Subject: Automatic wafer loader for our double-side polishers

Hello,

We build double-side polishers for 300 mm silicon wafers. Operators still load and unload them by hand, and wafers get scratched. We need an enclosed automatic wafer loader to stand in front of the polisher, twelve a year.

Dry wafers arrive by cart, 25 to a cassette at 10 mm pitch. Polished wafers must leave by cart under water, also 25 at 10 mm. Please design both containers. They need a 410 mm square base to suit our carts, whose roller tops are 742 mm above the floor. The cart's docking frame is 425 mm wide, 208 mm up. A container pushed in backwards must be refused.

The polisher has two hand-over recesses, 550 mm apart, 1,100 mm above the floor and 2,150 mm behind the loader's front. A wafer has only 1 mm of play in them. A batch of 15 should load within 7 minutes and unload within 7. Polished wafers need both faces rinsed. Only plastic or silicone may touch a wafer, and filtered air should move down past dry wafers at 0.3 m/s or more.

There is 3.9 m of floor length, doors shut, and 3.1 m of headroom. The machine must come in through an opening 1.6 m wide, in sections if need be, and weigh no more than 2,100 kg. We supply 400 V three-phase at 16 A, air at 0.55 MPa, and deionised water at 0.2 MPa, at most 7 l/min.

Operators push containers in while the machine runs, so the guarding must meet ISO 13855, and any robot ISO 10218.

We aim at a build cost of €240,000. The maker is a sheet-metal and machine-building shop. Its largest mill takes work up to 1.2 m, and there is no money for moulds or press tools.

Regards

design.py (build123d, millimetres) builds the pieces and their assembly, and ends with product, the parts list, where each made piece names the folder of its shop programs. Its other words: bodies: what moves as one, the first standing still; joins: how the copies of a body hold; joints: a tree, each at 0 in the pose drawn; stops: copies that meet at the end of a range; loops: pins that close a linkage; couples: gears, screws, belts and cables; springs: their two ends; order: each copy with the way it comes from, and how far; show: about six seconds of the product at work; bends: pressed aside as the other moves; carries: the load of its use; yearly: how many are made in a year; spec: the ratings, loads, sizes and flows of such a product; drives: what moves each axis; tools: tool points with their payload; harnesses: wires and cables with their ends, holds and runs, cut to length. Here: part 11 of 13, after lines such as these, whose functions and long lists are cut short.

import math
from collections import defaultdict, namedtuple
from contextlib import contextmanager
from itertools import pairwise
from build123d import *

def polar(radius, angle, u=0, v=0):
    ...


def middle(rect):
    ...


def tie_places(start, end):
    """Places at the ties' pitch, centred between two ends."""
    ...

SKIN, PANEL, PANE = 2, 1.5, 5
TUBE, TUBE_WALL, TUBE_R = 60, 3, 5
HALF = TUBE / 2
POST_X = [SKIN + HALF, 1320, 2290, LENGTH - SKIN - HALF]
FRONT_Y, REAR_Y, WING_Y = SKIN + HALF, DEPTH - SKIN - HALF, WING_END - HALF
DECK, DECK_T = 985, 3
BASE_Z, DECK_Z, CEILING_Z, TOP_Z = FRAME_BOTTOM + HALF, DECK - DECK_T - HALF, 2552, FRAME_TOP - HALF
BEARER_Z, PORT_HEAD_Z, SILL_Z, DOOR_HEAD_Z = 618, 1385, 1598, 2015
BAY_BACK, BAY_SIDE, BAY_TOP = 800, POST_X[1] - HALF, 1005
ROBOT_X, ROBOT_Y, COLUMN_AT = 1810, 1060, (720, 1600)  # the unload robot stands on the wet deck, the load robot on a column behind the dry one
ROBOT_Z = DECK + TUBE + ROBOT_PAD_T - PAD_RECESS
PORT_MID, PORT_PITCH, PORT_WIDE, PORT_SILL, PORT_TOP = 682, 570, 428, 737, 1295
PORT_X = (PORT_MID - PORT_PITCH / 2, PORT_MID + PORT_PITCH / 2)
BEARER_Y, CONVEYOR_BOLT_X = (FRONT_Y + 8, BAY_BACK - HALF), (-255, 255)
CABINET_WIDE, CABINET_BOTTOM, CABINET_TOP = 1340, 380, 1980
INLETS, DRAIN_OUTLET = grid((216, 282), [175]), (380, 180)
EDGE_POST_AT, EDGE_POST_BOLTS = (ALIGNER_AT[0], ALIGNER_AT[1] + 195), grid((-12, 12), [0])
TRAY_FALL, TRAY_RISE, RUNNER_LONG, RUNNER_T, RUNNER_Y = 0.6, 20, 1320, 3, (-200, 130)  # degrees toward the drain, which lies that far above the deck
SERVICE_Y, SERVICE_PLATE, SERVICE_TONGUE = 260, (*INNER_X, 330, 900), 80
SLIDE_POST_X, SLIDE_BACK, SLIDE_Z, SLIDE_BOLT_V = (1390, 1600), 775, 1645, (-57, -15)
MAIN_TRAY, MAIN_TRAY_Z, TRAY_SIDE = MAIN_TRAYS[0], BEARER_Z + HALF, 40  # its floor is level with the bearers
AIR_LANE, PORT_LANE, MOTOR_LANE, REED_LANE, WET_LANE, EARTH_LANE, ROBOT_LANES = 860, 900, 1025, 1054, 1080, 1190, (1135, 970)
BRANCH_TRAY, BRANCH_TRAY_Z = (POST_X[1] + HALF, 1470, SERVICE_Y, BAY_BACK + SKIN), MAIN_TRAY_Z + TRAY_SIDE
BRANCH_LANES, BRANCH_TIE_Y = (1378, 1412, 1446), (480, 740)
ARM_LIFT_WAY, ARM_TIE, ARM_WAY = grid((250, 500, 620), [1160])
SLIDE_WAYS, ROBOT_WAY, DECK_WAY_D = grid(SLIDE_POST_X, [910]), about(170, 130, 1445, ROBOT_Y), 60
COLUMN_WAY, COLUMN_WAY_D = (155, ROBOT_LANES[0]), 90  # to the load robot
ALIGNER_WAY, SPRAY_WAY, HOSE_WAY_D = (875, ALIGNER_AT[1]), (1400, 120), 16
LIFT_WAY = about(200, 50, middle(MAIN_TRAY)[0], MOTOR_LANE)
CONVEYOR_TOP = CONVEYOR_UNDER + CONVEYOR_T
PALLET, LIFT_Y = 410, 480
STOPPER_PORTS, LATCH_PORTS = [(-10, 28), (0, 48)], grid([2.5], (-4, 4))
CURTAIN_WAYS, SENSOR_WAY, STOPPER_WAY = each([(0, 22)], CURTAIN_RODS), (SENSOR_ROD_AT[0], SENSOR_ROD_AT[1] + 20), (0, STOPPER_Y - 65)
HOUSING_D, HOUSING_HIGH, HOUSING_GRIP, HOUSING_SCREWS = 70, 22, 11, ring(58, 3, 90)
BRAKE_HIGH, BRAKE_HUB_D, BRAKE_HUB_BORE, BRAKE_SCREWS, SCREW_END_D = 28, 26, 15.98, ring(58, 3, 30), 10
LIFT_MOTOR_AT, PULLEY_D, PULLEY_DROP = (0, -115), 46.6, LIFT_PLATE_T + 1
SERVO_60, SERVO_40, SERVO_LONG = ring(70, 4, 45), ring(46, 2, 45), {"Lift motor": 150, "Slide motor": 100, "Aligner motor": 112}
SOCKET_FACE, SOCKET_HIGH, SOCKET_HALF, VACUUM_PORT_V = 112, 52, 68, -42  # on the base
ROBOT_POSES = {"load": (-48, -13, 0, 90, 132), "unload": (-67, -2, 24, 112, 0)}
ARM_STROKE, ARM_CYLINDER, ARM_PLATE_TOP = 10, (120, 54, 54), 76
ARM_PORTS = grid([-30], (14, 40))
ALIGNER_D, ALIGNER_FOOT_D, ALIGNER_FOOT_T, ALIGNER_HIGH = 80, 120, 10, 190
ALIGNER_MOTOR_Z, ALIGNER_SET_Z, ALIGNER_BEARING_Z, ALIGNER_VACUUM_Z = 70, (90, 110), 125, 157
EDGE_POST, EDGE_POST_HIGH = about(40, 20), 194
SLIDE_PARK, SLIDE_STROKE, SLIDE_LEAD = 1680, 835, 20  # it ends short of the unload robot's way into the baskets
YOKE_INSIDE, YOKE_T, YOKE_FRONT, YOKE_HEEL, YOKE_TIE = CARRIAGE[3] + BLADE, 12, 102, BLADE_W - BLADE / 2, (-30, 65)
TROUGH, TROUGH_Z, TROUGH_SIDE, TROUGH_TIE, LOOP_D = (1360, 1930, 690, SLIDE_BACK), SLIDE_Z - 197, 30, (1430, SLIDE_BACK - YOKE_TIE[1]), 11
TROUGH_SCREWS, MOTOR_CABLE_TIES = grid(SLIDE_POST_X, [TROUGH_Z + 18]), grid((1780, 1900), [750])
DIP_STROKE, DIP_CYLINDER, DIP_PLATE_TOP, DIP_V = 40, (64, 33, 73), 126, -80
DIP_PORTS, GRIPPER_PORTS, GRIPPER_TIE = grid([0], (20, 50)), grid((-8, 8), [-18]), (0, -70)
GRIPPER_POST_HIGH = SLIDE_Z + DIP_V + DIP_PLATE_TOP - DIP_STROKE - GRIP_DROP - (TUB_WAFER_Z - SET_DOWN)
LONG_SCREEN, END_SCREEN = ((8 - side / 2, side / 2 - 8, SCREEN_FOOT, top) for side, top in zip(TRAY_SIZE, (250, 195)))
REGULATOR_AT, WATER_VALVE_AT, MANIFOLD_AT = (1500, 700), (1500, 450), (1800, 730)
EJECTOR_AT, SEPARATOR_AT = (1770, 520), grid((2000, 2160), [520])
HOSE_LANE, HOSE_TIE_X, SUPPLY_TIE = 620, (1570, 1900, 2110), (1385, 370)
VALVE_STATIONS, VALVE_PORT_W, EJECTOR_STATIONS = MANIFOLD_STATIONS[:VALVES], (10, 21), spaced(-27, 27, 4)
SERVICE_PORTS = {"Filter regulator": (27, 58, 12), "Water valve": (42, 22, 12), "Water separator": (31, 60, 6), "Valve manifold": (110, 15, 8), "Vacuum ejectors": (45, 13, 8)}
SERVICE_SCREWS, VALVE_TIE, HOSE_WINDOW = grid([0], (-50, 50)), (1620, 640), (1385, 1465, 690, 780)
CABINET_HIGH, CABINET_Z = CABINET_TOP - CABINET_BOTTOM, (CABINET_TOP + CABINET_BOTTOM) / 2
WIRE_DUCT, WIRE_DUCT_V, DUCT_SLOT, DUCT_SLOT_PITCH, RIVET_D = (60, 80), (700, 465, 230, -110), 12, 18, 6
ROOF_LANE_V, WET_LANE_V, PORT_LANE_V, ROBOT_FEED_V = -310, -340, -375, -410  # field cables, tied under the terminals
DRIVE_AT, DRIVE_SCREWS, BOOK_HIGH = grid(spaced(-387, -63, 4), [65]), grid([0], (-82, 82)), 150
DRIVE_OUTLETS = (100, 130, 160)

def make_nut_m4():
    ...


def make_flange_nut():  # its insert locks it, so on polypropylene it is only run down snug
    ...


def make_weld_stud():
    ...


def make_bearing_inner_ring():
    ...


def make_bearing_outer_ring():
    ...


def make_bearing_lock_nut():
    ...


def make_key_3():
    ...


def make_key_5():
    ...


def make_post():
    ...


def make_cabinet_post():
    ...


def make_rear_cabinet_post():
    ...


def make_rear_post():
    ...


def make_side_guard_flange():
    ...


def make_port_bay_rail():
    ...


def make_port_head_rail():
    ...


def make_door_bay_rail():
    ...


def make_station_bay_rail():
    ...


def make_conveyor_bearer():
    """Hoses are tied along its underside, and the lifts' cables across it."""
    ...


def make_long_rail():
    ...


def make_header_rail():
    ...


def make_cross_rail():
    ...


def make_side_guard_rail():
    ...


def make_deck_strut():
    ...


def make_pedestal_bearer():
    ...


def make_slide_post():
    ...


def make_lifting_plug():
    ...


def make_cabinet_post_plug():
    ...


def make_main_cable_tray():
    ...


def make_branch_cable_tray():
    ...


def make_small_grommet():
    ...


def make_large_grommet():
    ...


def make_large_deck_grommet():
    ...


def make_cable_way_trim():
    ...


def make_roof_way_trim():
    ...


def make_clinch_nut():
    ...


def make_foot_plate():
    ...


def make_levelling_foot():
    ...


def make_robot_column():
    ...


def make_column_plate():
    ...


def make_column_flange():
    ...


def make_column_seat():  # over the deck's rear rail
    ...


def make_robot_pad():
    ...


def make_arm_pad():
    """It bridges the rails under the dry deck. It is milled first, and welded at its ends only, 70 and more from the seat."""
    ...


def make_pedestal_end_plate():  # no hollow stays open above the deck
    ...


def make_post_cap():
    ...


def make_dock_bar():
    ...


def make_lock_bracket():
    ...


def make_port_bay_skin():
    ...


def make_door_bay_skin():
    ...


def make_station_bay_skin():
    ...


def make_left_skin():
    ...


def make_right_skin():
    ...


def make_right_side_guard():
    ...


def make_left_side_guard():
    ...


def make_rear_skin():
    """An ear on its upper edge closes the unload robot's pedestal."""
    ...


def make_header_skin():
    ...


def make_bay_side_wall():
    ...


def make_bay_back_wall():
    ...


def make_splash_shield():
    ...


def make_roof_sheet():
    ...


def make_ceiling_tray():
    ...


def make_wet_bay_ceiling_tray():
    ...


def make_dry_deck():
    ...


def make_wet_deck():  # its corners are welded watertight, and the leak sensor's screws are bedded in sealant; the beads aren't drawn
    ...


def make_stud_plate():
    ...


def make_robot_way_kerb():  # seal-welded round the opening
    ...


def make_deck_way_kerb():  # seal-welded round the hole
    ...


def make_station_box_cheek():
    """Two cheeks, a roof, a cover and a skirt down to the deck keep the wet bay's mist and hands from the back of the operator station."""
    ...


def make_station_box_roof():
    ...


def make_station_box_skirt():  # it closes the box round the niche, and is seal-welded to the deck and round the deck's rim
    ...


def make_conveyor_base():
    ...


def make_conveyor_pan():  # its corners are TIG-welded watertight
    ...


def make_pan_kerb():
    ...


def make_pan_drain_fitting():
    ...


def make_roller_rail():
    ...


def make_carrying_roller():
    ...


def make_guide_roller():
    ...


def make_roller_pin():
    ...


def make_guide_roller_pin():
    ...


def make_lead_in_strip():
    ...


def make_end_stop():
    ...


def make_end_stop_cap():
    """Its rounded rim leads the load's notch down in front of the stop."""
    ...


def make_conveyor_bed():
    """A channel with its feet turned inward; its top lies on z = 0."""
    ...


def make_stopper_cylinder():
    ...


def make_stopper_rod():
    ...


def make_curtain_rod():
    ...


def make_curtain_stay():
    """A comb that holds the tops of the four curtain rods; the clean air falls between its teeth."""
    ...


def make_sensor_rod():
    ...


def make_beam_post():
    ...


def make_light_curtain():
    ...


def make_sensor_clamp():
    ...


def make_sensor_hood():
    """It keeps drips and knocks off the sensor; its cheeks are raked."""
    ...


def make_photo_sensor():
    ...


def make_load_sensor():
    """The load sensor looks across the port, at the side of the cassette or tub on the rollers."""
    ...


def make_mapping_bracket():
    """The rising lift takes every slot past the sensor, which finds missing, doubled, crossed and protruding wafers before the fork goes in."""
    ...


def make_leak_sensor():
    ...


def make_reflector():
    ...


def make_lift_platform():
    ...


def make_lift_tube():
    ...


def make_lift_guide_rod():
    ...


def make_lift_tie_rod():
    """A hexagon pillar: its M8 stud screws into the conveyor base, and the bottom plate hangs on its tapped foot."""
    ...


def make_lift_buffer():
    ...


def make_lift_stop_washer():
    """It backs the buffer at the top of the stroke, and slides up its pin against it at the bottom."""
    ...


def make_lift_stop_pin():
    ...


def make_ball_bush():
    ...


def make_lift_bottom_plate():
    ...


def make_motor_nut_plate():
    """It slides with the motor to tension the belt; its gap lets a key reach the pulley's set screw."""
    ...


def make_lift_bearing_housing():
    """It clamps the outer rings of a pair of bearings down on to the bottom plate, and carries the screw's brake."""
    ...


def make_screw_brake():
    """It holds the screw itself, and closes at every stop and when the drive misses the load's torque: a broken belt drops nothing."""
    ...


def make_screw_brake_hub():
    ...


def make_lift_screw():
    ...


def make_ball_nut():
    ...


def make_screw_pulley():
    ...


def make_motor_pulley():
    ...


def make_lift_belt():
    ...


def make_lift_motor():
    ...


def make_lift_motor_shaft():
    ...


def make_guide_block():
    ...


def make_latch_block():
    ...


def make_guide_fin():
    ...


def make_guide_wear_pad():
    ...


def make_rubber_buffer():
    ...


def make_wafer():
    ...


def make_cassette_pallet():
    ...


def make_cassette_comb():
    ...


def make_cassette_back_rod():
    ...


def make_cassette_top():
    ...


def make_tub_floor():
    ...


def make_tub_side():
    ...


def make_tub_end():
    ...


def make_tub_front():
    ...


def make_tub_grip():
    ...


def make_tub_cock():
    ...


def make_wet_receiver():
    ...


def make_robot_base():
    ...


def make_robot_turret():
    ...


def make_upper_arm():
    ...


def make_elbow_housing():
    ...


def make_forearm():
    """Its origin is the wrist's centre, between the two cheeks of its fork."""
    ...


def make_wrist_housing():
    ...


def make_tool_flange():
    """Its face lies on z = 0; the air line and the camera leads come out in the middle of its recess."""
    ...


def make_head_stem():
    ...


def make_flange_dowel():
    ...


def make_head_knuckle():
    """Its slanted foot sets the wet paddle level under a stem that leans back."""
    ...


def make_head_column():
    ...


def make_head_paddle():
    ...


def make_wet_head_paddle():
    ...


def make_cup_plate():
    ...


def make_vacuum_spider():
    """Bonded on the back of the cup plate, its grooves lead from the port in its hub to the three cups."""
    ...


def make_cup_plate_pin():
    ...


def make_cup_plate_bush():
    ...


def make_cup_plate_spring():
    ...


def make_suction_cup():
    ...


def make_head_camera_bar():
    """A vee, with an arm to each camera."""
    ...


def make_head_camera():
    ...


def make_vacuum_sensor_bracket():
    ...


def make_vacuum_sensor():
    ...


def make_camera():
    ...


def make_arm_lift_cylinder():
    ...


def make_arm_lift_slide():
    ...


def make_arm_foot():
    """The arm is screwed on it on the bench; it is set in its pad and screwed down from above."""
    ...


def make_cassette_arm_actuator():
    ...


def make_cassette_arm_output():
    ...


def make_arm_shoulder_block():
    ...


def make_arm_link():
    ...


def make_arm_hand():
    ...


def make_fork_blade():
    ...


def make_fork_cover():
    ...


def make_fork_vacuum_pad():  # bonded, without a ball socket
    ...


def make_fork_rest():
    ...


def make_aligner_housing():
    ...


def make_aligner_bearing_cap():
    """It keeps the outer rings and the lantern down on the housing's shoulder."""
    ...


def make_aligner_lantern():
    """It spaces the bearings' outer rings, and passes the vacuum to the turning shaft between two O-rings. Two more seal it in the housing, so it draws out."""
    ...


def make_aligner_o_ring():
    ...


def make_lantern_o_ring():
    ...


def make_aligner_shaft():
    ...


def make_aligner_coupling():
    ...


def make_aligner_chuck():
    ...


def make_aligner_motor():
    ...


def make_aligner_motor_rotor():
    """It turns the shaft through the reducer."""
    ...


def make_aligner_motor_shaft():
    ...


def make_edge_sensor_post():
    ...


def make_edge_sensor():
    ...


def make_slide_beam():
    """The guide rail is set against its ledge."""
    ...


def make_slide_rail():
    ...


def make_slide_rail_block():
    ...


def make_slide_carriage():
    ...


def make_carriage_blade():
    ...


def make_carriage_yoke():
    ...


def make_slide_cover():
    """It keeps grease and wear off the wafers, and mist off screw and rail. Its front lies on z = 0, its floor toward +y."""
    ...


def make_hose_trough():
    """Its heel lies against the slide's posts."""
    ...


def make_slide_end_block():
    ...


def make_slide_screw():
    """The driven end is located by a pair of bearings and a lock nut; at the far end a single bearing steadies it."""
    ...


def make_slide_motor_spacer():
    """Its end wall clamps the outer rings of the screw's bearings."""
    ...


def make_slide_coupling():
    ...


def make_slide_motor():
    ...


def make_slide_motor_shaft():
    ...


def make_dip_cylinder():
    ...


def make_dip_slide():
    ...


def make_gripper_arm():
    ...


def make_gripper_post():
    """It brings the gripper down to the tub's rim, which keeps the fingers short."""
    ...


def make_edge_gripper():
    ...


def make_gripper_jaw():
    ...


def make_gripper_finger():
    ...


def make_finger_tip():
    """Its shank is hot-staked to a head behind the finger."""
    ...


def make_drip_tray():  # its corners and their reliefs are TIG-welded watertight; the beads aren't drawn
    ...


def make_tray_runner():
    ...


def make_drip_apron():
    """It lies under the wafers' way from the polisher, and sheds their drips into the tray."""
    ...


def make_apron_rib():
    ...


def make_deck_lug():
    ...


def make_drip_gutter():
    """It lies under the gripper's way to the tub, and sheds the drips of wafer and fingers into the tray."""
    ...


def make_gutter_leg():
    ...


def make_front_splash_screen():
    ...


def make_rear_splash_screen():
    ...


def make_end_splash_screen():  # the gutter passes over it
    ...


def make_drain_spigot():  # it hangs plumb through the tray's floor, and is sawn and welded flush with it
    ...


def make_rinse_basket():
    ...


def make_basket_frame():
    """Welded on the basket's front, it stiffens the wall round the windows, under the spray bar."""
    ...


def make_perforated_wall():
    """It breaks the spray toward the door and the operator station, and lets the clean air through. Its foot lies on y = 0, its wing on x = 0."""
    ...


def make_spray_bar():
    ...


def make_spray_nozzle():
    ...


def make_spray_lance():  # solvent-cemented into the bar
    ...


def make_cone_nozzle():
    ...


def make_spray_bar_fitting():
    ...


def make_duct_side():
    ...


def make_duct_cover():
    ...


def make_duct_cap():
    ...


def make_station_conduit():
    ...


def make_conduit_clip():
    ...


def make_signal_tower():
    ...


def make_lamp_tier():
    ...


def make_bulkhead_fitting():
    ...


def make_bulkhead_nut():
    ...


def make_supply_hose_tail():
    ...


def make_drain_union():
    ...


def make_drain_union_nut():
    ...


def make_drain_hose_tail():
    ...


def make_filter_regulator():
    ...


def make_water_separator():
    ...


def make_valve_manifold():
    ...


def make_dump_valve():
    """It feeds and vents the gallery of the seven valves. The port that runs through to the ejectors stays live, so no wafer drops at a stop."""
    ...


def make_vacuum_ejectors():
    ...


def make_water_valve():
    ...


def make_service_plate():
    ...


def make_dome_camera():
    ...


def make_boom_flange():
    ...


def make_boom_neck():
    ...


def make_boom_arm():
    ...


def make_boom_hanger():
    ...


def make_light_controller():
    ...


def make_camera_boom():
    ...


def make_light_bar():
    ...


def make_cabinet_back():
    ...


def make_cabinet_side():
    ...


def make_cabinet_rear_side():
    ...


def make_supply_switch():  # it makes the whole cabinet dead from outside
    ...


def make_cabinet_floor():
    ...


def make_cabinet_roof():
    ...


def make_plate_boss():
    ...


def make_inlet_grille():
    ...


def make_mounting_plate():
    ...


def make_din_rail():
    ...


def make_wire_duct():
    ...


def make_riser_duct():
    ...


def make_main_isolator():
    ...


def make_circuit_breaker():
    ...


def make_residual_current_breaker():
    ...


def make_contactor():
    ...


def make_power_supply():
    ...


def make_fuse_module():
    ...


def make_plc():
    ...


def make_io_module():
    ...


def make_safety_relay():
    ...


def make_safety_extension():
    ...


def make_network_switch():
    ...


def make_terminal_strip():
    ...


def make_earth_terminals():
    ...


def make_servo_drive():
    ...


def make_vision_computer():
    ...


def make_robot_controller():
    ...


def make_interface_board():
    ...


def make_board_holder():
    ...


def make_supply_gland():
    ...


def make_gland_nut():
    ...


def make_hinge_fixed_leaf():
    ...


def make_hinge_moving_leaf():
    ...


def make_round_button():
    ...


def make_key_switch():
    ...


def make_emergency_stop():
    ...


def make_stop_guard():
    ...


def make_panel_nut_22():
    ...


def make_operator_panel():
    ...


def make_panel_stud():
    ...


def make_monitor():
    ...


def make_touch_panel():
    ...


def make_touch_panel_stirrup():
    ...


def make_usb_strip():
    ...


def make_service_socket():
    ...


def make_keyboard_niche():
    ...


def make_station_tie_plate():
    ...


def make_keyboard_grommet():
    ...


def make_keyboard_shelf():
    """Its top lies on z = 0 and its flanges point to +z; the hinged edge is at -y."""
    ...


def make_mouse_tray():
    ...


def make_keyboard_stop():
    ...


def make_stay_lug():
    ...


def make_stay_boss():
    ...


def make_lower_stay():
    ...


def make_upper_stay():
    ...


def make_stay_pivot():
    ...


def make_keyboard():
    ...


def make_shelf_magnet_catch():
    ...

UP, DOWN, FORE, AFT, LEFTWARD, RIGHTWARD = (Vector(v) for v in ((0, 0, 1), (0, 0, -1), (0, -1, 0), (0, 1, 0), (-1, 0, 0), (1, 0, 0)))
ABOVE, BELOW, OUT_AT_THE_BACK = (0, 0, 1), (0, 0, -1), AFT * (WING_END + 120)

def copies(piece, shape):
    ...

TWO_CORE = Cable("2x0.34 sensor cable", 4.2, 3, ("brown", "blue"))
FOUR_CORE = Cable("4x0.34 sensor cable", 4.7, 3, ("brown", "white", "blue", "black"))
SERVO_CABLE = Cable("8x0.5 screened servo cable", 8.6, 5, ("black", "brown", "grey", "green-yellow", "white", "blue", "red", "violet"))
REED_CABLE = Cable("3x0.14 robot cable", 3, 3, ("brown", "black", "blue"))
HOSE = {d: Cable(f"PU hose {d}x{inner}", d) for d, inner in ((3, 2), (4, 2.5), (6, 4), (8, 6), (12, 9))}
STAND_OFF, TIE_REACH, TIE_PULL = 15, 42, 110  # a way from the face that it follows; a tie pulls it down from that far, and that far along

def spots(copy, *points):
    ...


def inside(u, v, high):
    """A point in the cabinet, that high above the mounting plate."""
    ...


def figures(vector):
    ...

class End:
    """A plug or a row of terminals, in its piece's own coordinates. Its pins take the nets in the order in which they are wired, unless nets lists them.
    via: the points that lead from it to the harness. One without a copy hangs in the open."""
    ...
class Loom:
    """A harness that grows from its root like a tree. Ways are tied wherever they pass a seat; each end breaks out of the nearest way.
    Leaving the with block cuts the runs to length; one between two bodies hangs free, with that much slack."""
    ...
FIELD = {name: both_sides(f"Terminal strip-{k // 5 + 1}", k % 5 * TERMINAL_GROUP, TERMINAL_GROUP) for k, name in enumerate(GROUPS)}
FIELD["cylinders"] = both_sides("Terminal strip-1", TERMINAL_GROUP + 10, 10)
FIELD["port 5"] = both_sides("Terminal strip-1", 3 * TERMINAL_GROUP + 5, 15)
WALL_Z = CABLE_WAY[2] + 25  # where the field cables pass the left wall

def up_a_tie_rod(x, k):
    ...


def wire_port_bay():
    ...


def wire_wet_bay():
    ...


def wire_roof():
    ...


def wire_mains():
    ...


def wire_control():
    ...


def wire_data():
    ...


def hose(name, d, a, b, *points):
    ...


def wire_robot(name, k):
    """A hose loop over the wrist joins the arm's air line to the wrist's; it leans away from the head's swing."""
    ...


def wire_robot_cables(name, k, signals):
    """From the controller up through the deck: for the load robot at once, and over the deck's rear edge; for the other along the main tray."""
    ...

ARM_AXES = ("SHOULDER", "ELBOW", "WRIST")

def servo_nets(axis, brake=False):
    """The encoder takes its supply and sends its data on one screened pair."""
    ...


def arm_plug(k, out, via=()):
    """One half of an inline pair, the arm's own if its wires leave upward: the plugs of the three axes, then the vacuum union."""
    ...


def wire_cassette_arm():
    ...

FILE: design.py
# ---- Servo cables: down from the drives, and along the main tray
def wire_motors():
    u, (post, behind), tray = CABINET_WIDE / 2 - MOTOR_LANE, (SLIDE_POST_X[1], SLIDE_BACK + TUBE + STAND_OFF), MAIN_TRAY_Z + STAND_OFF
    comb, under = (WIRE_DUCT_V[-1] - WIRE_DUCT[0] / 2, WIRE_DUCT[1] + STAND_OFF), BEARER_Z - HALF - 9

    def outlet(drive_number, k):
        return End(f"Servo drive-{drive_number}", "pluggable 3.81 8", (0, -BOOK_HIGH / 2, DRIVE_OUTLETS[k]), DOWN, FORE, f"outlet {k + 1}", keyed="coding pins")

    def socket(copy, via=()):
        return End(copy, "M17", (0, 0, SERVO_LONG[copy[:-2]]), ABOVE, via=via, keyed="label")

    with Loom("Motors", (0, MOTOR_LANE, WALL_Z), breakout=60) as loom:
        loom.way(inside(u, WALL_Z - CABINET_Z, comb[1]), inside(u, *comb), inside(DRIVE_AT[-1][0], *comb))
        riser = loom.way((70, MOTOR_LANE, WALL_Z), (150, MOTOR_LANE, tray), (post - 80, MOTOR_LANE, tray), (*SLIDE_WAYS[1], 800), (*SLIDE_WAYS[1], DECK + 35),
                         (post, behind, DECK + 115), (post, behind, DECK + 260))
        mid, brakes = sum(POST_X[:2]) / 2, outlet(1, 2)
        bearer = loom.tie(loom.branch((LIFT_WAY[0] + 60, MOTOR_LANE, tray), (mid, MOTOR_LANE, under)), "Conveyor bearer-2", (mid, BEARER_Y[1], under))
        for k, (name, x, inward) in enumerate(zip(("DRY", "WET"), PORT_X, (1, -1))):
            y = LIFT_Y + LIFT_MOTOR_AT[1]
            round_the_rods = [(x, y, 440), (x + inward * 110, y - 50, 520), (mid, y + 20, under)]
            loom.cable(SERVO_CABLE, outlet(1, k), loom.plug(bearer, socket(f"Lift motor-{k + 1}", round_the_rods)), servo_nets(name, brake=True), 2.6)
            way = 90 - 30 * inward
            brake = End(f"Screw brake-{k + 1}", "lead", (*polar(HOUSING_D / 2, way), BRAKE_HIGH / 2), (*polar(1, way), 0))
            foot, top = up_a_tie_rod(x, 2)
            brake.via = [Vector(x + inward * 70, foot.Y - 20, brake.start.Z), foot, top, Vector(mid, BEARER_Y[1] - 90, under)]
            loom.cable(TWO_CORE, brakes, loom.plug(bearer, brake), f"{name}_SCREW_BRAKE_24V {name}_SCREW_BRAKE_0V", 0.4)
        motor = socket("Slide motor-1")
        turn, level = motor.start + RIGHTWARD * 60, TROUGH_Z - SERVO_CABLE.d / 2 - 0.3
        first, second = (Vector(*at, level) for at in MOTOR_CABLE_TIES)  # it is tied under the trough, where the unload robot can't reach it
        riser = loom.tie(riser, "Hose trough-1", (post + 50, behind - 10, level - 115), (post + 80, first.Y, level), first)
        riser = loom.tie(riser, "Hose trough-1", second)
        motor.via = [turn, Vector(turn.X, second.Y, level)]
        loom.cable(SERVO_CABLE, outlet(2, 0), loom.plug(riser, motor), servo_nets("SLIDE"), 1.5)
        loom.cable(SERVO_CABLE, outlet(2, 1), socket("Aligner motor-1"), servo_nets("ALIGNER"), 0.9)
        fork = loom.branch((ARM_WAY[0] - 110, MOTOR_LANE, tray), (*ARM_WAY, tray + 20), (*ARM_WAY, tray + 90))
        for k, axis in enumerate(ARM_AXES):
            loom.cable(SERVO_CABLE, outlet(3 + k // 2, k % 2), loom.plug(fork, arm_plug(k, DOWN)), servo_nets(axis), 0.4)
        sensor = End("Edge sensor-1", "lead", (-20, 0, 9), LEFTWARD, via=[(ARM_WAY[0] + 60, EDGE_POST_AT[1], DECK + EDGE_POST_HIGH + 9), (*ARM_WAY, DECK + 40)])
        loom.cable(FOUR_CORE, outlet(2, 2), loom.plug(fork, sensor), "EDGE_24V EDGE_SIGNAL EDGE_0V EDGE_RETURN")


# ---- Air, vacuum and water
def side_port(copy, side, via=()):
    half, high, _ = SERVICE_PORTS[copy[:-2]]
    return End(copy, "fitting", (side * half, 0, high), (side, 0, 0), label="right" if side > 0 else "left", via=via)


def ejector_port(k):
    return End("Vacuum ejectors-1", "fitting", (EJECTOR_STATIONS[k], 42, SERVICE_PORTS["Vacuum ejectors"][1]), UP, label=f"port {k + 1}")


def pipe_supplies():
    face, lane, x = SERVICE_Y - DECK_T - STAND_OFF, FRONT_Y + HALF + STAND_OFF, SUPPLY_TIE[0]
    (_, high), over = INLETS[0], BASE_Z + TUBE
    with Loom("Air and water", (PORT_MID, lane, BASE_Z), breakout=50) as loom:
        loom.way((130, lane, BASE_Z), (130, 150, high), (130, INLETS[1][0], high))
        loom.way((1190, lane, BASE_Z), (1260, lane, over), (x, lane, over), (x, face, 290), (x, face, REGULATOR_AT[1] - 110))
        for k, user in enumerate(("Filter regulator-1", "Water valve-1"), 1):
            inlet = side_port(user, -1)
            inlet.via = [Vector(x, inlet.start.Y, inlet.start.Z)]
            loom.cable(HOSE[12], End(f"Bulkhead fitting-{k}", "fitting", (0, 0, -25), BELOW), inlet)
    (left, upper), (right, top), low = REGULATOR_AT, MANIFOLD_AT, EJECTOR_AT[1]
    proud = SERVICE_Y - DECK_T - SERVICE_PORTS["Water separator"][1]
    hose("Manifold feed", 8, side_port("Filter regulator-1", 1), side_port("Valve manifold-1", -1), (left + 70, proud + 2, upper), (right - 150, face, top))
    hose("Ejector feed", 8, side_port("Valve manifold-1", 1), side_port("Vacuum ejectors-1", 1), (right + 150, face, top), (right + 150, face + 2, low))
    for k, (name, (x, _)) in enumerate(zip(ROBOT_POSES, SEPARATOR_AT)):
        port = ejector_port(2 + k)
        hose(f"{name.capitalize()} vacuum", 6, port, side_port(f"Water separator-{k + 1}", -1), port.start + UP * (40 - 12 * k), (x - 65, proud, low + 70), (x - 65, proud, low))
    valve, bar = side_port("Water valve-1", 1), End("Spray bar fitting-1", "fitting", (0, 0, 5), ABOVE)
    arch = DECK + TRAY_RISE + END_SCREEN[3] + 20
    hose("Spray", 8, valve, bar, valve.start + RIGHTWARD * 50, (valve.start.X + 50, SPRAY_WAY[1], 520), (POST_X[1], lane, 700), (POST_X[1], lane, 870),
         (*SPRAY_WAY, 925), (*SPRAY_WAY, arch), (SPRAY_WAY[0], bar.start.Y, arch), (bar.start.X - 170, bar.start.Y, arch), bar.start + LEFTWARD * 70)
    pan, outlet = End("Pan drain fitting-1", "fitting", (0, 0, 24), ABOVE), End("Bulkhead fitting-3", "fitting", (0, 0, -25), BELOW)
    hose("Pan drain", 12, pan, outlet, pan.start + DOWN * 200, outlet.start + RIGHTWARD * 120)


def pipe_cylinders():
    """Two hoses to each cylinder, the vacuum lines, and the cables of the reed switches beyond the port bay."""
    face, x, tray, branch = SERVICE_Y - DECK_T - STAND_OFF, BRANCH_LANES[2], MAIN_TRAY_Z + STAND_OFF, BRANCH_TRAY_Z + STAND_OFF
    (window_x, window_z), post, behind = middle(HOSE_WINDOW), SLIDE_POST_X[0], SLIDE_BACK + TUBE + STAND_OFF
    lower, upper, loop_y, under = TROUGH_Z + SKIN + LOOP_D / 2, SLIDE_Z - YOKE_INSIDE - YOKE_T - LOOP_D / 2, TROUGH_TIE[1], BEARER_Z - HALF - 7
    ports = (End("Valve manifold-1", "fitting", (u, -40, w), DOWN, label=f"port {k}{side}", after="Valve manifold-1")
             for k, u in enumerate(VALVE_STATIONS, 1) for side, w in zip("AB", VALVE_PORT_W))
    with Loom("Cylinders", (window_x + 60, face, HOSE_LANE), breakout=30) as loom:
        def connect(copy, places, out, node=None, via=()):
            for side, at in zip("AB", places):
                end = End(copy, "fitting", at, out, label=side, via=via)
                loom.cable(HOSE[4], next(ports), loom.plug(node, end) if node else end)

        def switches(name, copy, at, out, node, via=()):
            loom.cable(REED_CABLE, FIELD["cylinders"][1], loom.plug(node, End(copy, "lead", at, out, via=via)), f"+24V_FIELD I_{name}_IN I_{name}_OUT", 0.02)

        loom.way((SEPARATOR_AT[1][0] + 65, face, HOSE_LANE))
        loom.way((window_x, face, HOSE_LANE), (window_x, 110, under), (BAY_SIDE - 20, 110, under), (BAY_SIDE - 90, BEARER_Y[0], under))
        for tie_x in tie_places(POST_X[0] + HALF, BAY_SIDE)[:0:-1]:
            loom.tie(loom.onward((tie_x, BEARER_Y[0], under)), "Conveyor bearer-1")
        loom.onward((PORT_X[0] - 10, BEARER_Y[0], under))
        loom.way((window_x, face, HOSE_LANE), (window_x, face - 15, window_z), (window_x, 330, window_z), (x, 400, branch), (x, ROBOT_Y, branch),
                 (x, ROBOT_Y, ROBOT_Z + SOCKET_HIGH))
        loom.branch((x, AIR_LANE, branch), (x - 70, AIR_LANE, tray), (130, AIR_LANE, tray), (110, REED_LANE, WALL_Z + 25),
                    *(inside(CABINET_WIDE / 2 - REED_LANE, v, 45) for v in (WALL_Z + 25 - CABINET_Z, WET_LANE_V)))
        for k, port_x in enumerate(PORT_X, 1):
            for side, (u, v) in zip("AB", STOPPER_PORTS):
                drop = [(port_x + u, STOPPER_WAY[1] + 40 - v, z) for z in (CONVEYOR_TOP + v, under)]
                loom.cable(HOSE[4], next(ports), End(f"Stopper cylinder-{k}", "fitting", (u, -18, v), FORE, label=side, via=drop, after=f"Stopper cylinder-{k}"))
            connect(f"Cart latch-{k}", [(*at, 0) for at in LATCH_PORTS], AFT, via=spots(f"Cart latch-{k}", (0, 0, -80)))
        lift = loom.branch((ARM_LIFT_WAY[0], AIR_LANE, tray), (*ARM_LIFT_WAY, 850), (*ARM_LIFT_WAY, DECK + 27),
                           *spots("Arm lift cylinder-1", (ARM_PORTS[0][0], 130, 27), (ARM_PORTS[0][0], 85, 27)))
        connect("Arm lift cylinder-1", [(u, ARM_CYLINDER[1] / 2, v) for u, v in ARM_PORTS], AFT, lift)
        switches("ARM_LIFT", "Arm lift cylinder-1", (ARM_PORTS[0][0] - 12, ARM_CYLINDER[1] / 2, 27), AFT, lift)
        riser = loom.branch((x, SLIDE_WAYS[0][1], branch), (*SLIDE_WAYS[0], 800), (*SLIDE_WAYS[0], DECK + 35), (post, behind, DECK + 115), (post, behind, lower - 120))
        fixed = loom.tie(riser, "Hose trough-1", (post - 80, behind, lower - 30), (post - 80, loop_y, lower), (*TROUGH_TIE, lower))
        moving_x, radius = SLIDE_PARK + YOKE_TIE[0], (upper - lower) / 2
        bend_x = TROUGH_TIE[0] + SLIDE_STROKE / 2 + 20
        carriage = loom.tie(fixed, "Carriage yoke-1", *((bend_x + radius, loop_y, z) for z in (lower, upper)), (moving_x, loop_y, upper), cover="bonded",
                            length=round(2 * bend_x - TROUGH_TIE[0] - moving_x + math.pi * radius))
        fixed.words = carriage.words = {"row": figures(AFT)}
        dip = loom.grow(carriage, [(moving_x - 70, loop_y, upper), *spots("Dip cylinder-1", (-115, 0, 5), (-115, 0, 40), (-80, 0, 40))])
        connect("Dip cylinder-1", [(-DIP_CYLINDER[0] / 2, *at) for at in DIP_PORTS], LEFTWARD, dip)
        switches("DIP", "Dip cylinder-1", (-DIP_CYLINDER[0] / 2, 0, 35), LEFTWARD, dip)
        arm = loom.tie(carriage, "Gripper arm-1", (moving_x - 55, loop_y, upper), *spots("Gripper arm-1", (-85, -45, -90), (0, -30, -5), (*GRIPPER_TIE, -5)))
        under_the_arm = (0, 82, GRIPPER_POST_HIGH - 8)
        connect("Edge gripper-1", [(u, 45, v) for u, v in GRIPPER_PORTS], AFT, arm, spots("Edge gripper-1", (0, 72, -15), under_the_arm))
        switches("GRIPPER", "Edge gripper-1", (0, 45, -8), AFT, arm, spots("Edge gripper-1", (0, 68, -5), under_the_arm))
        aligner = End("Aligner housing-1", "fitting", (ALIGNER_D / 2, 0, ALIGNER_VACUUM_Z), RIGHTWARD, via=[(*ALIGNER_WAY, z) for z in (DECK + ALIGNER_VACUUM_Z, 800)])
        loom.cable(HOSE[6], ejector_port(0), aligner)
        loom.cable(HOSE[6], ejector_port(1), arm_plug(3, DOWN, [(ARM_WAY[0] + 20, ARM_WAY[1] - 20, tray + 90)]))
        for k in (1, 2):
            separator = side_port(f"Water separator-{k}", 1)
            separator.via = [separator.start + RIGHTWARD * 34]
            port = End(f"Robot base-{k}", "fitting", (SOCKET_FACE, VACUUM_PORT_V, SOCKET_HIGH), (1, 0, 0))
            if k == 1:  # beside the load robot's cables
                u, v, high = COLUMN_WAY[0] + 28, COLUMN_WAY[1] - 15, port.start.Z - 30
                port.via = [port.start + LEFTWARD * 150, *map(Vector, ((u, port.start.Y, high), (u, v, high), (u, v, 900), (u + 40, AIR_LANE, tray + 60)))]
            loom.cable(HOSE[6], separator, port)


wire_port_bay()
wire_wet_bay()
wire_roof()
wire_mains()
wire_control()
wire_data()
wire_robot_cables("load", 1, wire_robot("load", 1))
wire_robot_cables("unload", 2, wire_robot("unload", 2))
wire_cassette_arm()
wire_motors()
pipe_supplies()
pipe_cylinders()

if __name__ == "__main__":
    assembly = Compound(children=[
        *copies("Cabinet post", make_cabinet_post()),  # Cabinet post
        *copies("Port bay rail", make_port_bay_rail()),  # Port bay rail
        *copies("Post", make_post()),  # Post
        *copies("Door bay rail", make_door_bay_rail()),  # Door bay rail
        *copies("Station bay rail", make_station_bay_rail()),  # Station bay rail
        *copies("Cross rail", make_cross_rail()),  # Cross rail
        *copies("Rear cabinet post", make_rear_cabinet_post()),  # Rear cabinet post
        *copies("Rear post", make_rear_post()),  # Rear post
        *copies("Long rail", make_long_rail()),  # Long rail
        *copies("Foot plate", make_foot_plate()),  # Foot plate
        *copies("Dock bar", make_dock_bar()),  # Dock bar
        *copies("Deck strut", make_deck_strut()),  # Deck strut
        *copies("Service plate", make_service_plate()),  # Service plate
        *copies("Conveyor bearer", make_conveyor_bearer()),  # Conveyor bearer
        *copies("Main cable tray", make_main_cable_tray()),  # Main cable tray
        *copies("Branch cable tray", make_branch_cable_tray()),  # Branch cable tray
        *copies("Clinch nut", make_clinch_nut()),  # Clinch nut
        *copies("Weld stud", make_weld_stud()),  # Weld stud
        *copies("Arm pad", make_arm_pad()),  # Arm pad
        *copies("Wet deck", make_wet_deck()),  # Wet deck
        *copies("Dry deck", make_dry_deck()),  # Dry deck
        *copies("Robot way kerb", make_robot_way_kerb()),  # Robot way kerb
        *copies("Deck way kerb", make_deck_way_kerb()),  # Deck way kerb
        *copies("Stud plate", make_stud_plate()),  # Stud plate
        *copies("Column seat", make_column_seat()),  # Column seat
        *copies("Bay back wall", make_bay_back_wall()),  # Bay back wall
        *copies("Bay side wall", make_bay_side_wall()),  # Bay side wall
        *copies("Robot pad", make_robot_pad()),  # Robot pad
        *copies("Pedestal bearer", make_pedestal_bearer()),  # Pedestal bearer
        *copies("Pedestal end plate", make_pedestal_end_plate()),  # Pedestal end plate
        *copies("Slide post", make_slide_post()),  # Slide post
        *copies("Post cap", make_post_cap()),  # Post cap
        *copies("Port head rail", make_port_head_rail()),  # Port head rail
        *copies("Lock bracket", make_lock_bracket()),  # Lock bracket
        *copies("Header rail", make_header_rail()),  # Header rail
        *copies("Cabinet post plug", make_cabinet_post_plug()),  # Cabinet post plug
        *copies("Lifting plug", make_lifting_plug()),  # Lifting plug
        *copies("Ceiling tray", make_ceiling_tray()),  # Ceiling tray
        *copies("Wet bay ceiling tray", make_wet_bay_ceiling_tray()),  # Wet bay ceiling tray
        *copies("Port bay skin", make_port_bay_skin()),  # Port bay skin
        *copies("Door bay skin", make_door_bay_skin()),  # Door bay skin
        *copies("Station bay skin", make_station_bay_skin()),  # Station bay skin
        *copies("Station box skirt", make_station_box_skirt()),  # Station box skirt
        *copies("Station box cheek", make_station_box_cheek()),  # Station box cheek
        *copies("Station box roof", make_station_box_roof()),  # Station box roof
        *copies("Left skin", make_left_skin()),  # Left skin
        *copies("Right skin", make_right_skin()),  # Right skin
        *copies("Rear skin", make_rear_skin()),  # Rear skin
        *copies("Header skin", make_header_skin()),  # Header skin
        *copies("Roof sheet", make_roof_sheet()),  # Roof sheet
        *copies("Duct side", make_duct_side()),  # Duct side
        *copies("Duct cap", make_duct_cap()),  # Duct cap
        *copies("Side guard rail", make_side_guard_rail()),  # Side guard rail
        *copies("Side guard flange", make_side_guard_flange()),  # Side guard flange
        *copies("Left side guard", make_left_side_guard()),  # Left side guard
        *copies("Right side guard", make_right_side_guard()),  # Right side guard
        *copies("Levelling foot", make_levelling_foot()),  # Levelling foot
        *copies("Small grommet", make_small_grommet()),  # Small grommet
        *copies("Large grommet", make_large_grommet()),  # Large grommet
        *copies("Large deck grommet", make_large_deck_grommet()),  # Large deck grommet
        *copies("Roof way trim", make_roof_way_trim()),  # Roof way trim
        *copies("Reflector", make_reflector()),  # Reflector
        *copies("Conveyor base", make_conveyor_base()),  # Conveyor base
        *copies("Roller rail", make_roller_rail()),  # Roller rail
        *copies("Carrying roller", make_carrying_roller()),  # Carrying roller
        *copies("Roller pin", make_roller_pin()),  # Roller pin
        *copies("Guide roller", make_guide_roller()),  # Guide roller
        *copies("Guide roller pin", make_guide_roller_pin()),  # Guide roller pin
        *copies("Lead-in strip", make_lead_in_strip()),  # Lead-in strip
        *copies("End stop", make_end_stop()),  # End stop
        *copies("End stop cap", make_end_stop_cap()),  # End stop cap
        *copies("Stopper cylinder", make_stopper_cylinder()),  # Stopper cylinder
        *copies("Stopper rod", make_stopper_rod()),  # Stopper rod
        *copies("Ball bush", make_ball_bush()),  # Ball bush
        *copies("Lift platform", make_lift_platform()),  # Lift platform
        *copies("Lift tube", make_lift_tube()),  # Lift tube
        *copies("Lift guide rod", make_lift_guide_rod()),  # Lift guide rod
        *copies("Lift ball nut", make_ball_nut()),  # Lift ball nut
        *copies("Lift buffer", make_lift_buffer()),  # Lift buffer
        *copies("Lift stop washer", make_lift_stop_washer()),  # Lift stop washer
        *copies("Lift stop pin", make_lift_stop_pin()),  # Lift stop pin
        *copies("Lift tie rod", make_lift_tie_rod()),  # Lift tie rod
        *copies("Lift bottom plate", make_lift_bottom_plate()),  # Lift bottom plate
        *copies("Lift bearing housing", make_lift_bearing_housing()),  # Lift bearing housing
        *copies("Bearing outer ring", make_bearing_outer_ring()),  # Bearing outer ring
        *copies("Bearing inner ring", make_bearing_inner_ring()),  # Bearing inner ring
        *copies("Lift screw", make_lift_screw()),  # Lift screw
        *copies("Key 5", make_key_5()),  # Key 5
        *copies("Screw brake hub", make_screw_brake_hub()),  # Screw brake hub
        *copies("Bearing lock nut", make_bearing_lock_nut()),  # Bearing lock nut
        *copies("Screw brake", make_screw_brake()),  # Screw brake
        *copies("Lift motor", make_lift_motor()),  # Lift motor
        *copies("Lift motor shaft", make_lift_motor_shaft()),  # Lift motor shaft
        *copies("Motor nut plate", make_motor_nut_plate()),  # Motor nut plate
        *copies("Motor pulley", make_motor_pulley()),  # Motor pulley
        *copies("Key 3", make_key_3()),  # Key 3
        *copies("Screw pulley", make_screw_pulley()),  # Screw pulley
        *copies("Lift belt", make_lift_belt()),  # Lift belt
        *copies("Conveyor bed", make_conveyor_bed()),  # Conveyor bed
        *copies("Sensor rod", make_sensor_rod()),  # Sensor rod

        *copies("Sensor clamp", make_sensor_clamp()),  # Sensor clamp
        *copies("Sensor hood", make_sensor_hood()),  # Sensor hood
        *copies("Load sensor", make_load_sensor()),  # Load sensor
        *copies("Beam post", make_beam_post()),  # Beam post
        *copies("Photo sensor", make_photo_sensor()),
        *copies("Guide block", make_guide_block()),  # Guide block
        *copies("Guide fin", make_guide_fin()),  # Guide fin
        *copies("Guide wear pad", make_guide_wear_pad()),  # Guide wear pad
        *copies("Rubber buffer", make_rubber_buffer()),  # Rubber buffer
        *copies("Latch block", make_latch_block()),  # Latch block
        *copies("Conveyor pan", make_conveyor_pan()),  # Conveyor pan
        *copies("Pan kerb", make_pan_kerb()),  # Pan kerb
        *copies("Pan drain fitting", make_pan_drain_fitting()),  # Pan drain fitting
        *copies("Leak sensor", make_leak_sensor()),  # Leak sensor
        *copies("Beam sensor", make_load_sensor()),  # Beam sensor
        *copies("Curtain stay", make_curtain_stay()),  # Curtain stay
        *copies("Curtain rod", make_curtain_rod()),  # Curtain rod
        *copies("Light curtain", make_light_curtain()),  # Light curtain
        *copies("Mapping bracket", make_mapping_bracket()),  # Mapping bracket
        *copies("Mapping sensor", make_load_sensor()),  # Mapping sensor
        *copies("Cassette pallet", make_cassette_pallet()),  # Cassette pallet
        *copies("Cassette comb", make_cassette_comb()),  # Cassette comb
        *copies("Cassette back rod", make_cassette_back_rod()),  # Cassette back rod
        *copies("Cassette top", make_cassette_top()),  # Cassette top
        *copies("Wafer", make_wafer()),  # Wafer
        *copies("Tub floor", make_tub_floor()),  # Tub floor
        *copies("Wet receiver", make_wet_receiver()),  # Wet receiver
        *copies("Tub side", make_tub_side()),  # Tub side
        *copies("Tub end", make_tub_end()),  # Tub end
        *copies("Tub front", make_tub_front()),  # Tub front
        *copies("Tub grip", make_tub_grip()),  # Tub grip
        *copies("Tub cock", make_tub_cock()),  # Tub cock
        *copies("Drip tray", make_drip_tray()),  # Drip tray
        *copies("Drain spigot", make_drain_spigot()),  # Drain spigot
        *copies("Tray runner", make_tray_runner()),  # Tray runner
        *copies("Deck lug", make_deck_lug()),  # Deck lug
        *copies("Rear splash screen", make_rear_splash_screen()),  # Rear splash screen
        *copies("Nut M4", make_nut_m4()),  # Nut M4
        *copies("Front splash screen", make_front_splash_screen()),  # Front splash screen
        *copies("End splash screen", make_end_splash_screen()),  # End splash screen
        *copies("Drip apron", make_drip_apron()),  # Drip apron
        *copies("Apron rib", make_apron_rib()),  # Apron rib
        *copies("Drip gutter", make_drip_gutter()),  # Drip gutter
        *copies("Gutter leg", make_gutter_leg()),  # Gutter leg
        *copies("Rinse basket", make_rinse_basket()),  # Rinse basket
        *copies("Basket frame", make_basket_frame()),  # Basket frame
        *copies("Spray bar", make_spray_bar()),  # Spray bar
        *copies("Spray lance", make_spray_lance()),  # Spray lance
        *copies("Cone nozzle", make_cone_nozzle()),  # Cone nozzle
        *copies("Spray nozzle", make_spray_nozzle()),  # Spray nozzle
        *copies("Spray bar fitting", make_spray_bar_fitting()),  # Spray bar fitting
        *copies("Flange nut M6", make_flange_nut()),  # Flange nut M6
        *copies("Perforated wall", make_perforated_wall()),  # Perforated wall
        *copies("Slide beam", make_slide_beam()),  # Slide beam
        *copies("Slide rail", make_slide_rail()),  # Slide rail
        *copies("Slide rail block", make_slide_rail_block()),  # Slide rail block
        *copies("Slide carriage", make_slide_carriage()),  # Slide carriage
        *copies("Slide ball nut", make_ball_nut()),  # Slide ball nut
        *copies("Slide screw", make_slide_screw()),  # Slide screw
        *copies("Slide end block", make_slide_end_block()),  # Slide end block
        *copies("Slide motor spacer", make_slide_motor_spacer()),  # Slide motor spacer
        *copies("Slide coupling", make_slide_coupling()),  # Slide coupling
        *copies("Slide motor", make_slide_motor()),  # Slide motor
        *copies("Slide motor shaft", make_slide_motor_shaft()),  # Slide motor shaft
        *copies("Carriage blade", make_carriage_blade()),  # Carriage blade
        *copies("Carriage yoke", make_carriage_yoke()),  # Carriage yoke
        *copies("Dip cylinder", make_dip_cylinder()),  # Dip cylinder
        *copies("Dip slide", make_dip_slide()),  # Dip slide
        *copies("Gripper arm", make_gripper_arm()),  # Gripper arm
        *copies("Gripper post", make_gripper_post()),  # Gripper post
        *copies("Edge gripper", make_edge_gripper()),  # Edge gripper
        *copies("Gripper jaw", make_gripper_jaw()),  # Gripper jaw
        *copies("Gripper finger", make_gripper_finger()),  # Gripper finger
        *copies("Finger tip", make_finger_tip()),  # Finger tip
        *copies("Slide cover", make_slide_cover()),  # Slide cover
        *copies("Hose trough", make_hose_trough()),  # Hose trough
        *copies("Aligner housing", make_aligner_housing()),  # Aligner housing
        *copies("Aligner shaft", make_aligner_shaft()),  # Aligner shaft
        *copies("Aligner lantern", make_aligner_lantern()),  # Aligner lantern
        *copies("Aligner O-ring", make_aligner_o_ring()),  # Aligner O-ring
        *copies("Lantern O-ring", make_lantern_o_ring()),  # Lantern O-ring
        *copies("Aligner bearing cap", make_aligner_bearing_cap()),  # Aligner bearing cap
        *copies("Aligner chuck", make_aligner_chuck()),  # Aligner chuck
        *copies("Aligner coupling", make_aligner_coupling()),  # Aligner coupling
        *copies("Aligner motor", make_aligner_motor()),  # Aligner motor
        *copies("Aligner motor rotor", make_aligner_motor_rotor()),  # Aligner motor rotor
        *copies("Aligner motor shaft", make_aligner_motor_shaft()),  # Aligner motor shaft
        *copies("Edge sensor post", make_edge_sensor_post()),  # Edge sensor post
        *copies("Edge sensor", make_edge_sensor()),  # Edge sensor
        *copies("Splash shield", make_splash_shield()),  # Splash shield
        *copies("Arm lift cylinder", make_arm_lift_cylinder()),  # Arm lift cylinder
        *copies("Arm lift slide", make_arm_lift_slide()),  # Arm lift slide
        *copies("Arm foot", make_arm_foot()),  # Arm foot
        *copies("Arm shoulder block", make_arm_shoulder_block()),  # Arm shoulder block
        *copies("Cassette arm actuator", make_cassette_arm_actuator()),  # Cassette arm actuator
        *copies("Cassette arm output", make_cassette_arm_output()),  # Cassette arm output
        *copies("Arm link", make_arm_link()),  # Arm link
        *copies("Arm hand", make_arm_hand()),  # Arm hand
        *copies("Fork blade", make_fork_blade()),  # Fork blade
        *copies("Fork cover", make_fork_cover()),  # Fork cover
        *copies("Fork vacuum pad", make_fork_vacuum_pad()),  # Fork vacuum pad
        *copies("Fork rest", make_fork_rest()),  # Fork rest
        *copies("Column plate", make_column_plate()),  # Column plate
        *copies("Robot column", make_robot_column()),  # Robot column
        *copies("Column flange", make_column_flange()),  # Column flange
        *copies("Robot base", make_robot_base()),  # Robot base
        *copies("Robot turret", make_robot_turret()),  # Robot turret
        *copies("Upper arm", make_upper_arm()),  # Upper arm
        *copies("Elbow housing", make_elbow_housing()),  # Elbow housing
        *copies("Forearm", make_forearm()),  # Forearm
        *copies("Wrist housing", make_wrist_housing()),  # Wrist housing
        *copies("Tool flange", make_tool_flange()),  # Tool flange
        *copies("Head stem", make_head_stem()),  # Head stem
        *copies("Flange dowel", make_flange_dowel()),  # Flange dowel
        *copies("Head camera bar", make_head_camera_bar()),  # Head camera bar
        *copies("Head column", make_head_column()),  # Head column
        *copies("Head camera", make_head_camera()),  # Head camera
        *copies("Head paddle", make_head_paddle()),  # Head paddle
        *copies("Cup plate bush", make_cup_plate_bush()),  # Cup plate bush
        *copies("Cup plate spring", make_cup_plate_spring()),  # Cup plate spring
        *copies("Cup plate", make_cup_plate()),  # Cup plate
        *copies("Vacuum spider", make_vacuum_spider()),  # Vacuum spider
        *copies("Cup plate pin", make_cup_plate_pin()),  # Cup plate pin
        *copies("Suction cup", make_suction_cup()),  # Suction cup
        *copies("Vacuum sensor bracket", make_vacuum_sensor_bracket()),  # Vacuum sensor bracket
        *copies("Vacuum sensor", make_vacuum_sensor()),  # Vacuum sensor
        *copies("Head knuckle", make_head_knuckle()),  # Head knuckle
        *copies("Wet head paddle", make_wet_head_paddle()),  # Wet head paddle
        *copies("Filter regulator", make_filter_regulator()),  # Filter regulator
        *copies("Water valve", make_water_valve()),  # Water valve
        *copies("Valve manifold", make_valve_manifold()),  # Valve manifold
        *copies("Vacuum ejectors", make_vacuum_ejectors()),  # Vacuum ejectors
        *copies("Water separator", make_water_separator()),  # Water separator
        *copies("Dump valve", make_dump_valve()),  # Dump valve
        *copies("Conduit clip", make_conduit_clip()),  # Conduit clip
        *copies("Station conduit", make_station_conduit()),  # Station conduit
        *copies("Dome camera", make_dome_camera()),  # Dome camera
        *copies("Boom hanger", make_boom_hanger()),  # Boom hanger
        *copies("Boom arm", make_boom_arm()),  # Boom arm
        *copies("Boom neck", make_boom_neck()),  # Boom neck
        *copies("Boom flange", make_boom_flange()),  # Boom flange
        *copies("Camera boom", make_camera_boom()),  # Camera boom
        *copies("Camera", make_camera()),  # Camera
        *copies("Light bar", make_light_bar()),  # Light bar
        *copies("Light controller", make_light_controller()),  # Light controller
        *copies("Duct cover", make_duct_cover()),  # Duct cover
        *copies("Signal tower", make_signal_tower()),  # Signal tower
        *copies("Blue lamp tier", make_lamp_tier()),  # Blue lamp tier
        *copies("Green lamp tier", make_lamp_tier()),  # Green lamp tier
        *copies("Amber lamp tier", make_lamp_tier()),  # Amber lamp tier
        *copies("Red lamp tier", make_lamp_tier()),  # Red lamp tier
        *copies("Bulkhead fitting", make_bulkhead_fitting()),  # Bulkhead fitting
        *copies("Bulkhead nut", make_bulkhead_nut()),  # Bulkhead nut
        *copies("Supply hose tail", make_supply_hose_tail()),  # Supply hose tail
        *copies("Drain union", make_drain_union()),  # Drain union
        *copies("Drain union nut", make_drain_union_nut()),  # Drain union nut
        *copies("Drain hose tail", make_drain_hose_tail()),  # Drain hose tail
        *copies("Operator panel", make_operator_panel()),  # Operator panel
        *copies("Keyboard niche", make_keyboard_niche()),  # Keyboard niche
        *copies("Mouse tray", make_mouse_tray()),  # Mouse tray
        *copies("Station tie plate", make_station_tie_plate()),  # Station tie plate
        *copies("Keyboard grommet", make_keyboard_grommet()),  # Keyboard grommet
        *copies("Shelf magnet catch", make_shelf_magnet_catch()),  # Shelf magnet catch
        *copies("Keyboard shelf", make_keyboard_shelf()),  # Keyboard shelf
        *copies("Keyboard stop", make_keyboard_stop()),  # Keyboard stop
        *copies("Stay lug", make_stay_lug()),  # Stay lug
        *copies("Hinge fixed leaf", make_hinge_fixed_leaf()),  # Hinge fixed leaf
        *copies("Hinge moving leaf", make_hinge_moving_leaf()),  # Hinge moving leaf
        *copies("Stay boss", make_stay_boss()),  # Stay boss
        *copies("Lower stay", make_lower_stay()),  # Lower stay
        *copies("Stay pivot", make_stay_pivot()),  # Stay pivot
        *copies("Upper stay", make_upper_stay()),  # Upper stay
        *copies("Keyboard", make_keyboard()),  # Keyboard
        *copies("Panel stud", make_panel_stud()),  # Panel stud
        *copies("Monitor", make_monitor()),  # Monitor
        *copies("Service socket", make_service_socket()),  # Service socket
        *copies("Touch panel", make_touch_panel()),  # Touch panel
        *copies("Touch panel stirrup", make_touch_panel_stirrup()),  # Touch panel stirrup
        *copies("USB strip", make_usb_strip()),  # USB strip
        *copies("Key switch", make_key_switch()),  # Key switch
        *copies("Panel nut 22", make_panel_nut_22()),  # Panel nut 22
        *copies("Stop guard", make_stop_guard()),  # Stop guard
        *copies("Emergency stop", make_emergency_stop()),  # Emergency stop
        *copies("Start button", make_round_button()),  # Start button
        *copies("Halt button", make_round_button()),  # Halt button
        *copies("Reset button", make_round_button()),  # Reset button
        *copies("Cabinet back", make_cabinet_back()),  # Cabinet back
        *copies("Plate boss", make_plate_boss()),  # Plate boss
        *copies("Cabinet rear side", make_cabinet_rear_side()),  # Cabinet rear side
        *copies("Cabinet side", make_cabinet_side()),  # Cabinet side
        *copies("Cabinet floor", make_cabinet_floor()),  # Cabinet floor
        *copies("Cabinet roof", make_cabinet_roof()),  # Cabinet roof
        *copies("Inlet grille", make_inlet_grille()),  # Inlet grille
        *copies("Supply switch", make_supply_switch()),  # Supply switch
        *copies("Cable way trim", make_cable_way_trim()),  # Cable way trim
        *copies("Mounting plate", make_mounting_plate()),  # Mounting plate
        *copies("DIN rail", make_din_rail()),  # DIN rail
        *copies("Fuse module", make_fuse_module()),  # Fuse module
        *copies("Power supply", make_power_supply()),  # Power supply
        *copies("Contactor", make_contactor()),  # Contactor
        *copies("Circuit breaker", make_circuit_breaker()),  # Circuit breaker
        *copies("Residual current breaker", make_residual_current_breaker()),  # Residual current breaker
        *copies("Earth terminals", make_earth_terminals()),  # Earth terminals
        *copies("Safety extension", make_safety_extension()),  # Safety extension
        *copies("Safety relay", make_safety_relay()),  # Safety relay
        *copies("PLC", make_plc()),  # PLC
        *copies("IO module", make_io_module()),  # IO module
        *copies("Network switch", make_network_switch()),  # Network switch
        *copies("Terminal strip", make_terminal_strip()),  # Terminal strip
        *copies("Main isolator", make_main_isolator()),  # Main isolator
        *copies("Board holder", make_board_holder()),  # Board holder
        *copies("Interface board", make_interface_board()),  # Interface board
        *copies("Wire duct", make_wire_duct()),  # Wire duct
        *copies("Riser duct", make_riser_duct()),  # Riser duct
        *copies("Servo drive", make_servo_drive()),  # Servo drive
        *copies("Vision computer", make_vision_computer()),  # Vision computer
        *copies("Robot controller", make_robot_controller()),  # Robot controller
        *copies("Supply gland", make_supply_gland()),  # Supply gland
        *copies("Gland nut", make_gland_nut()),  # Gland nut
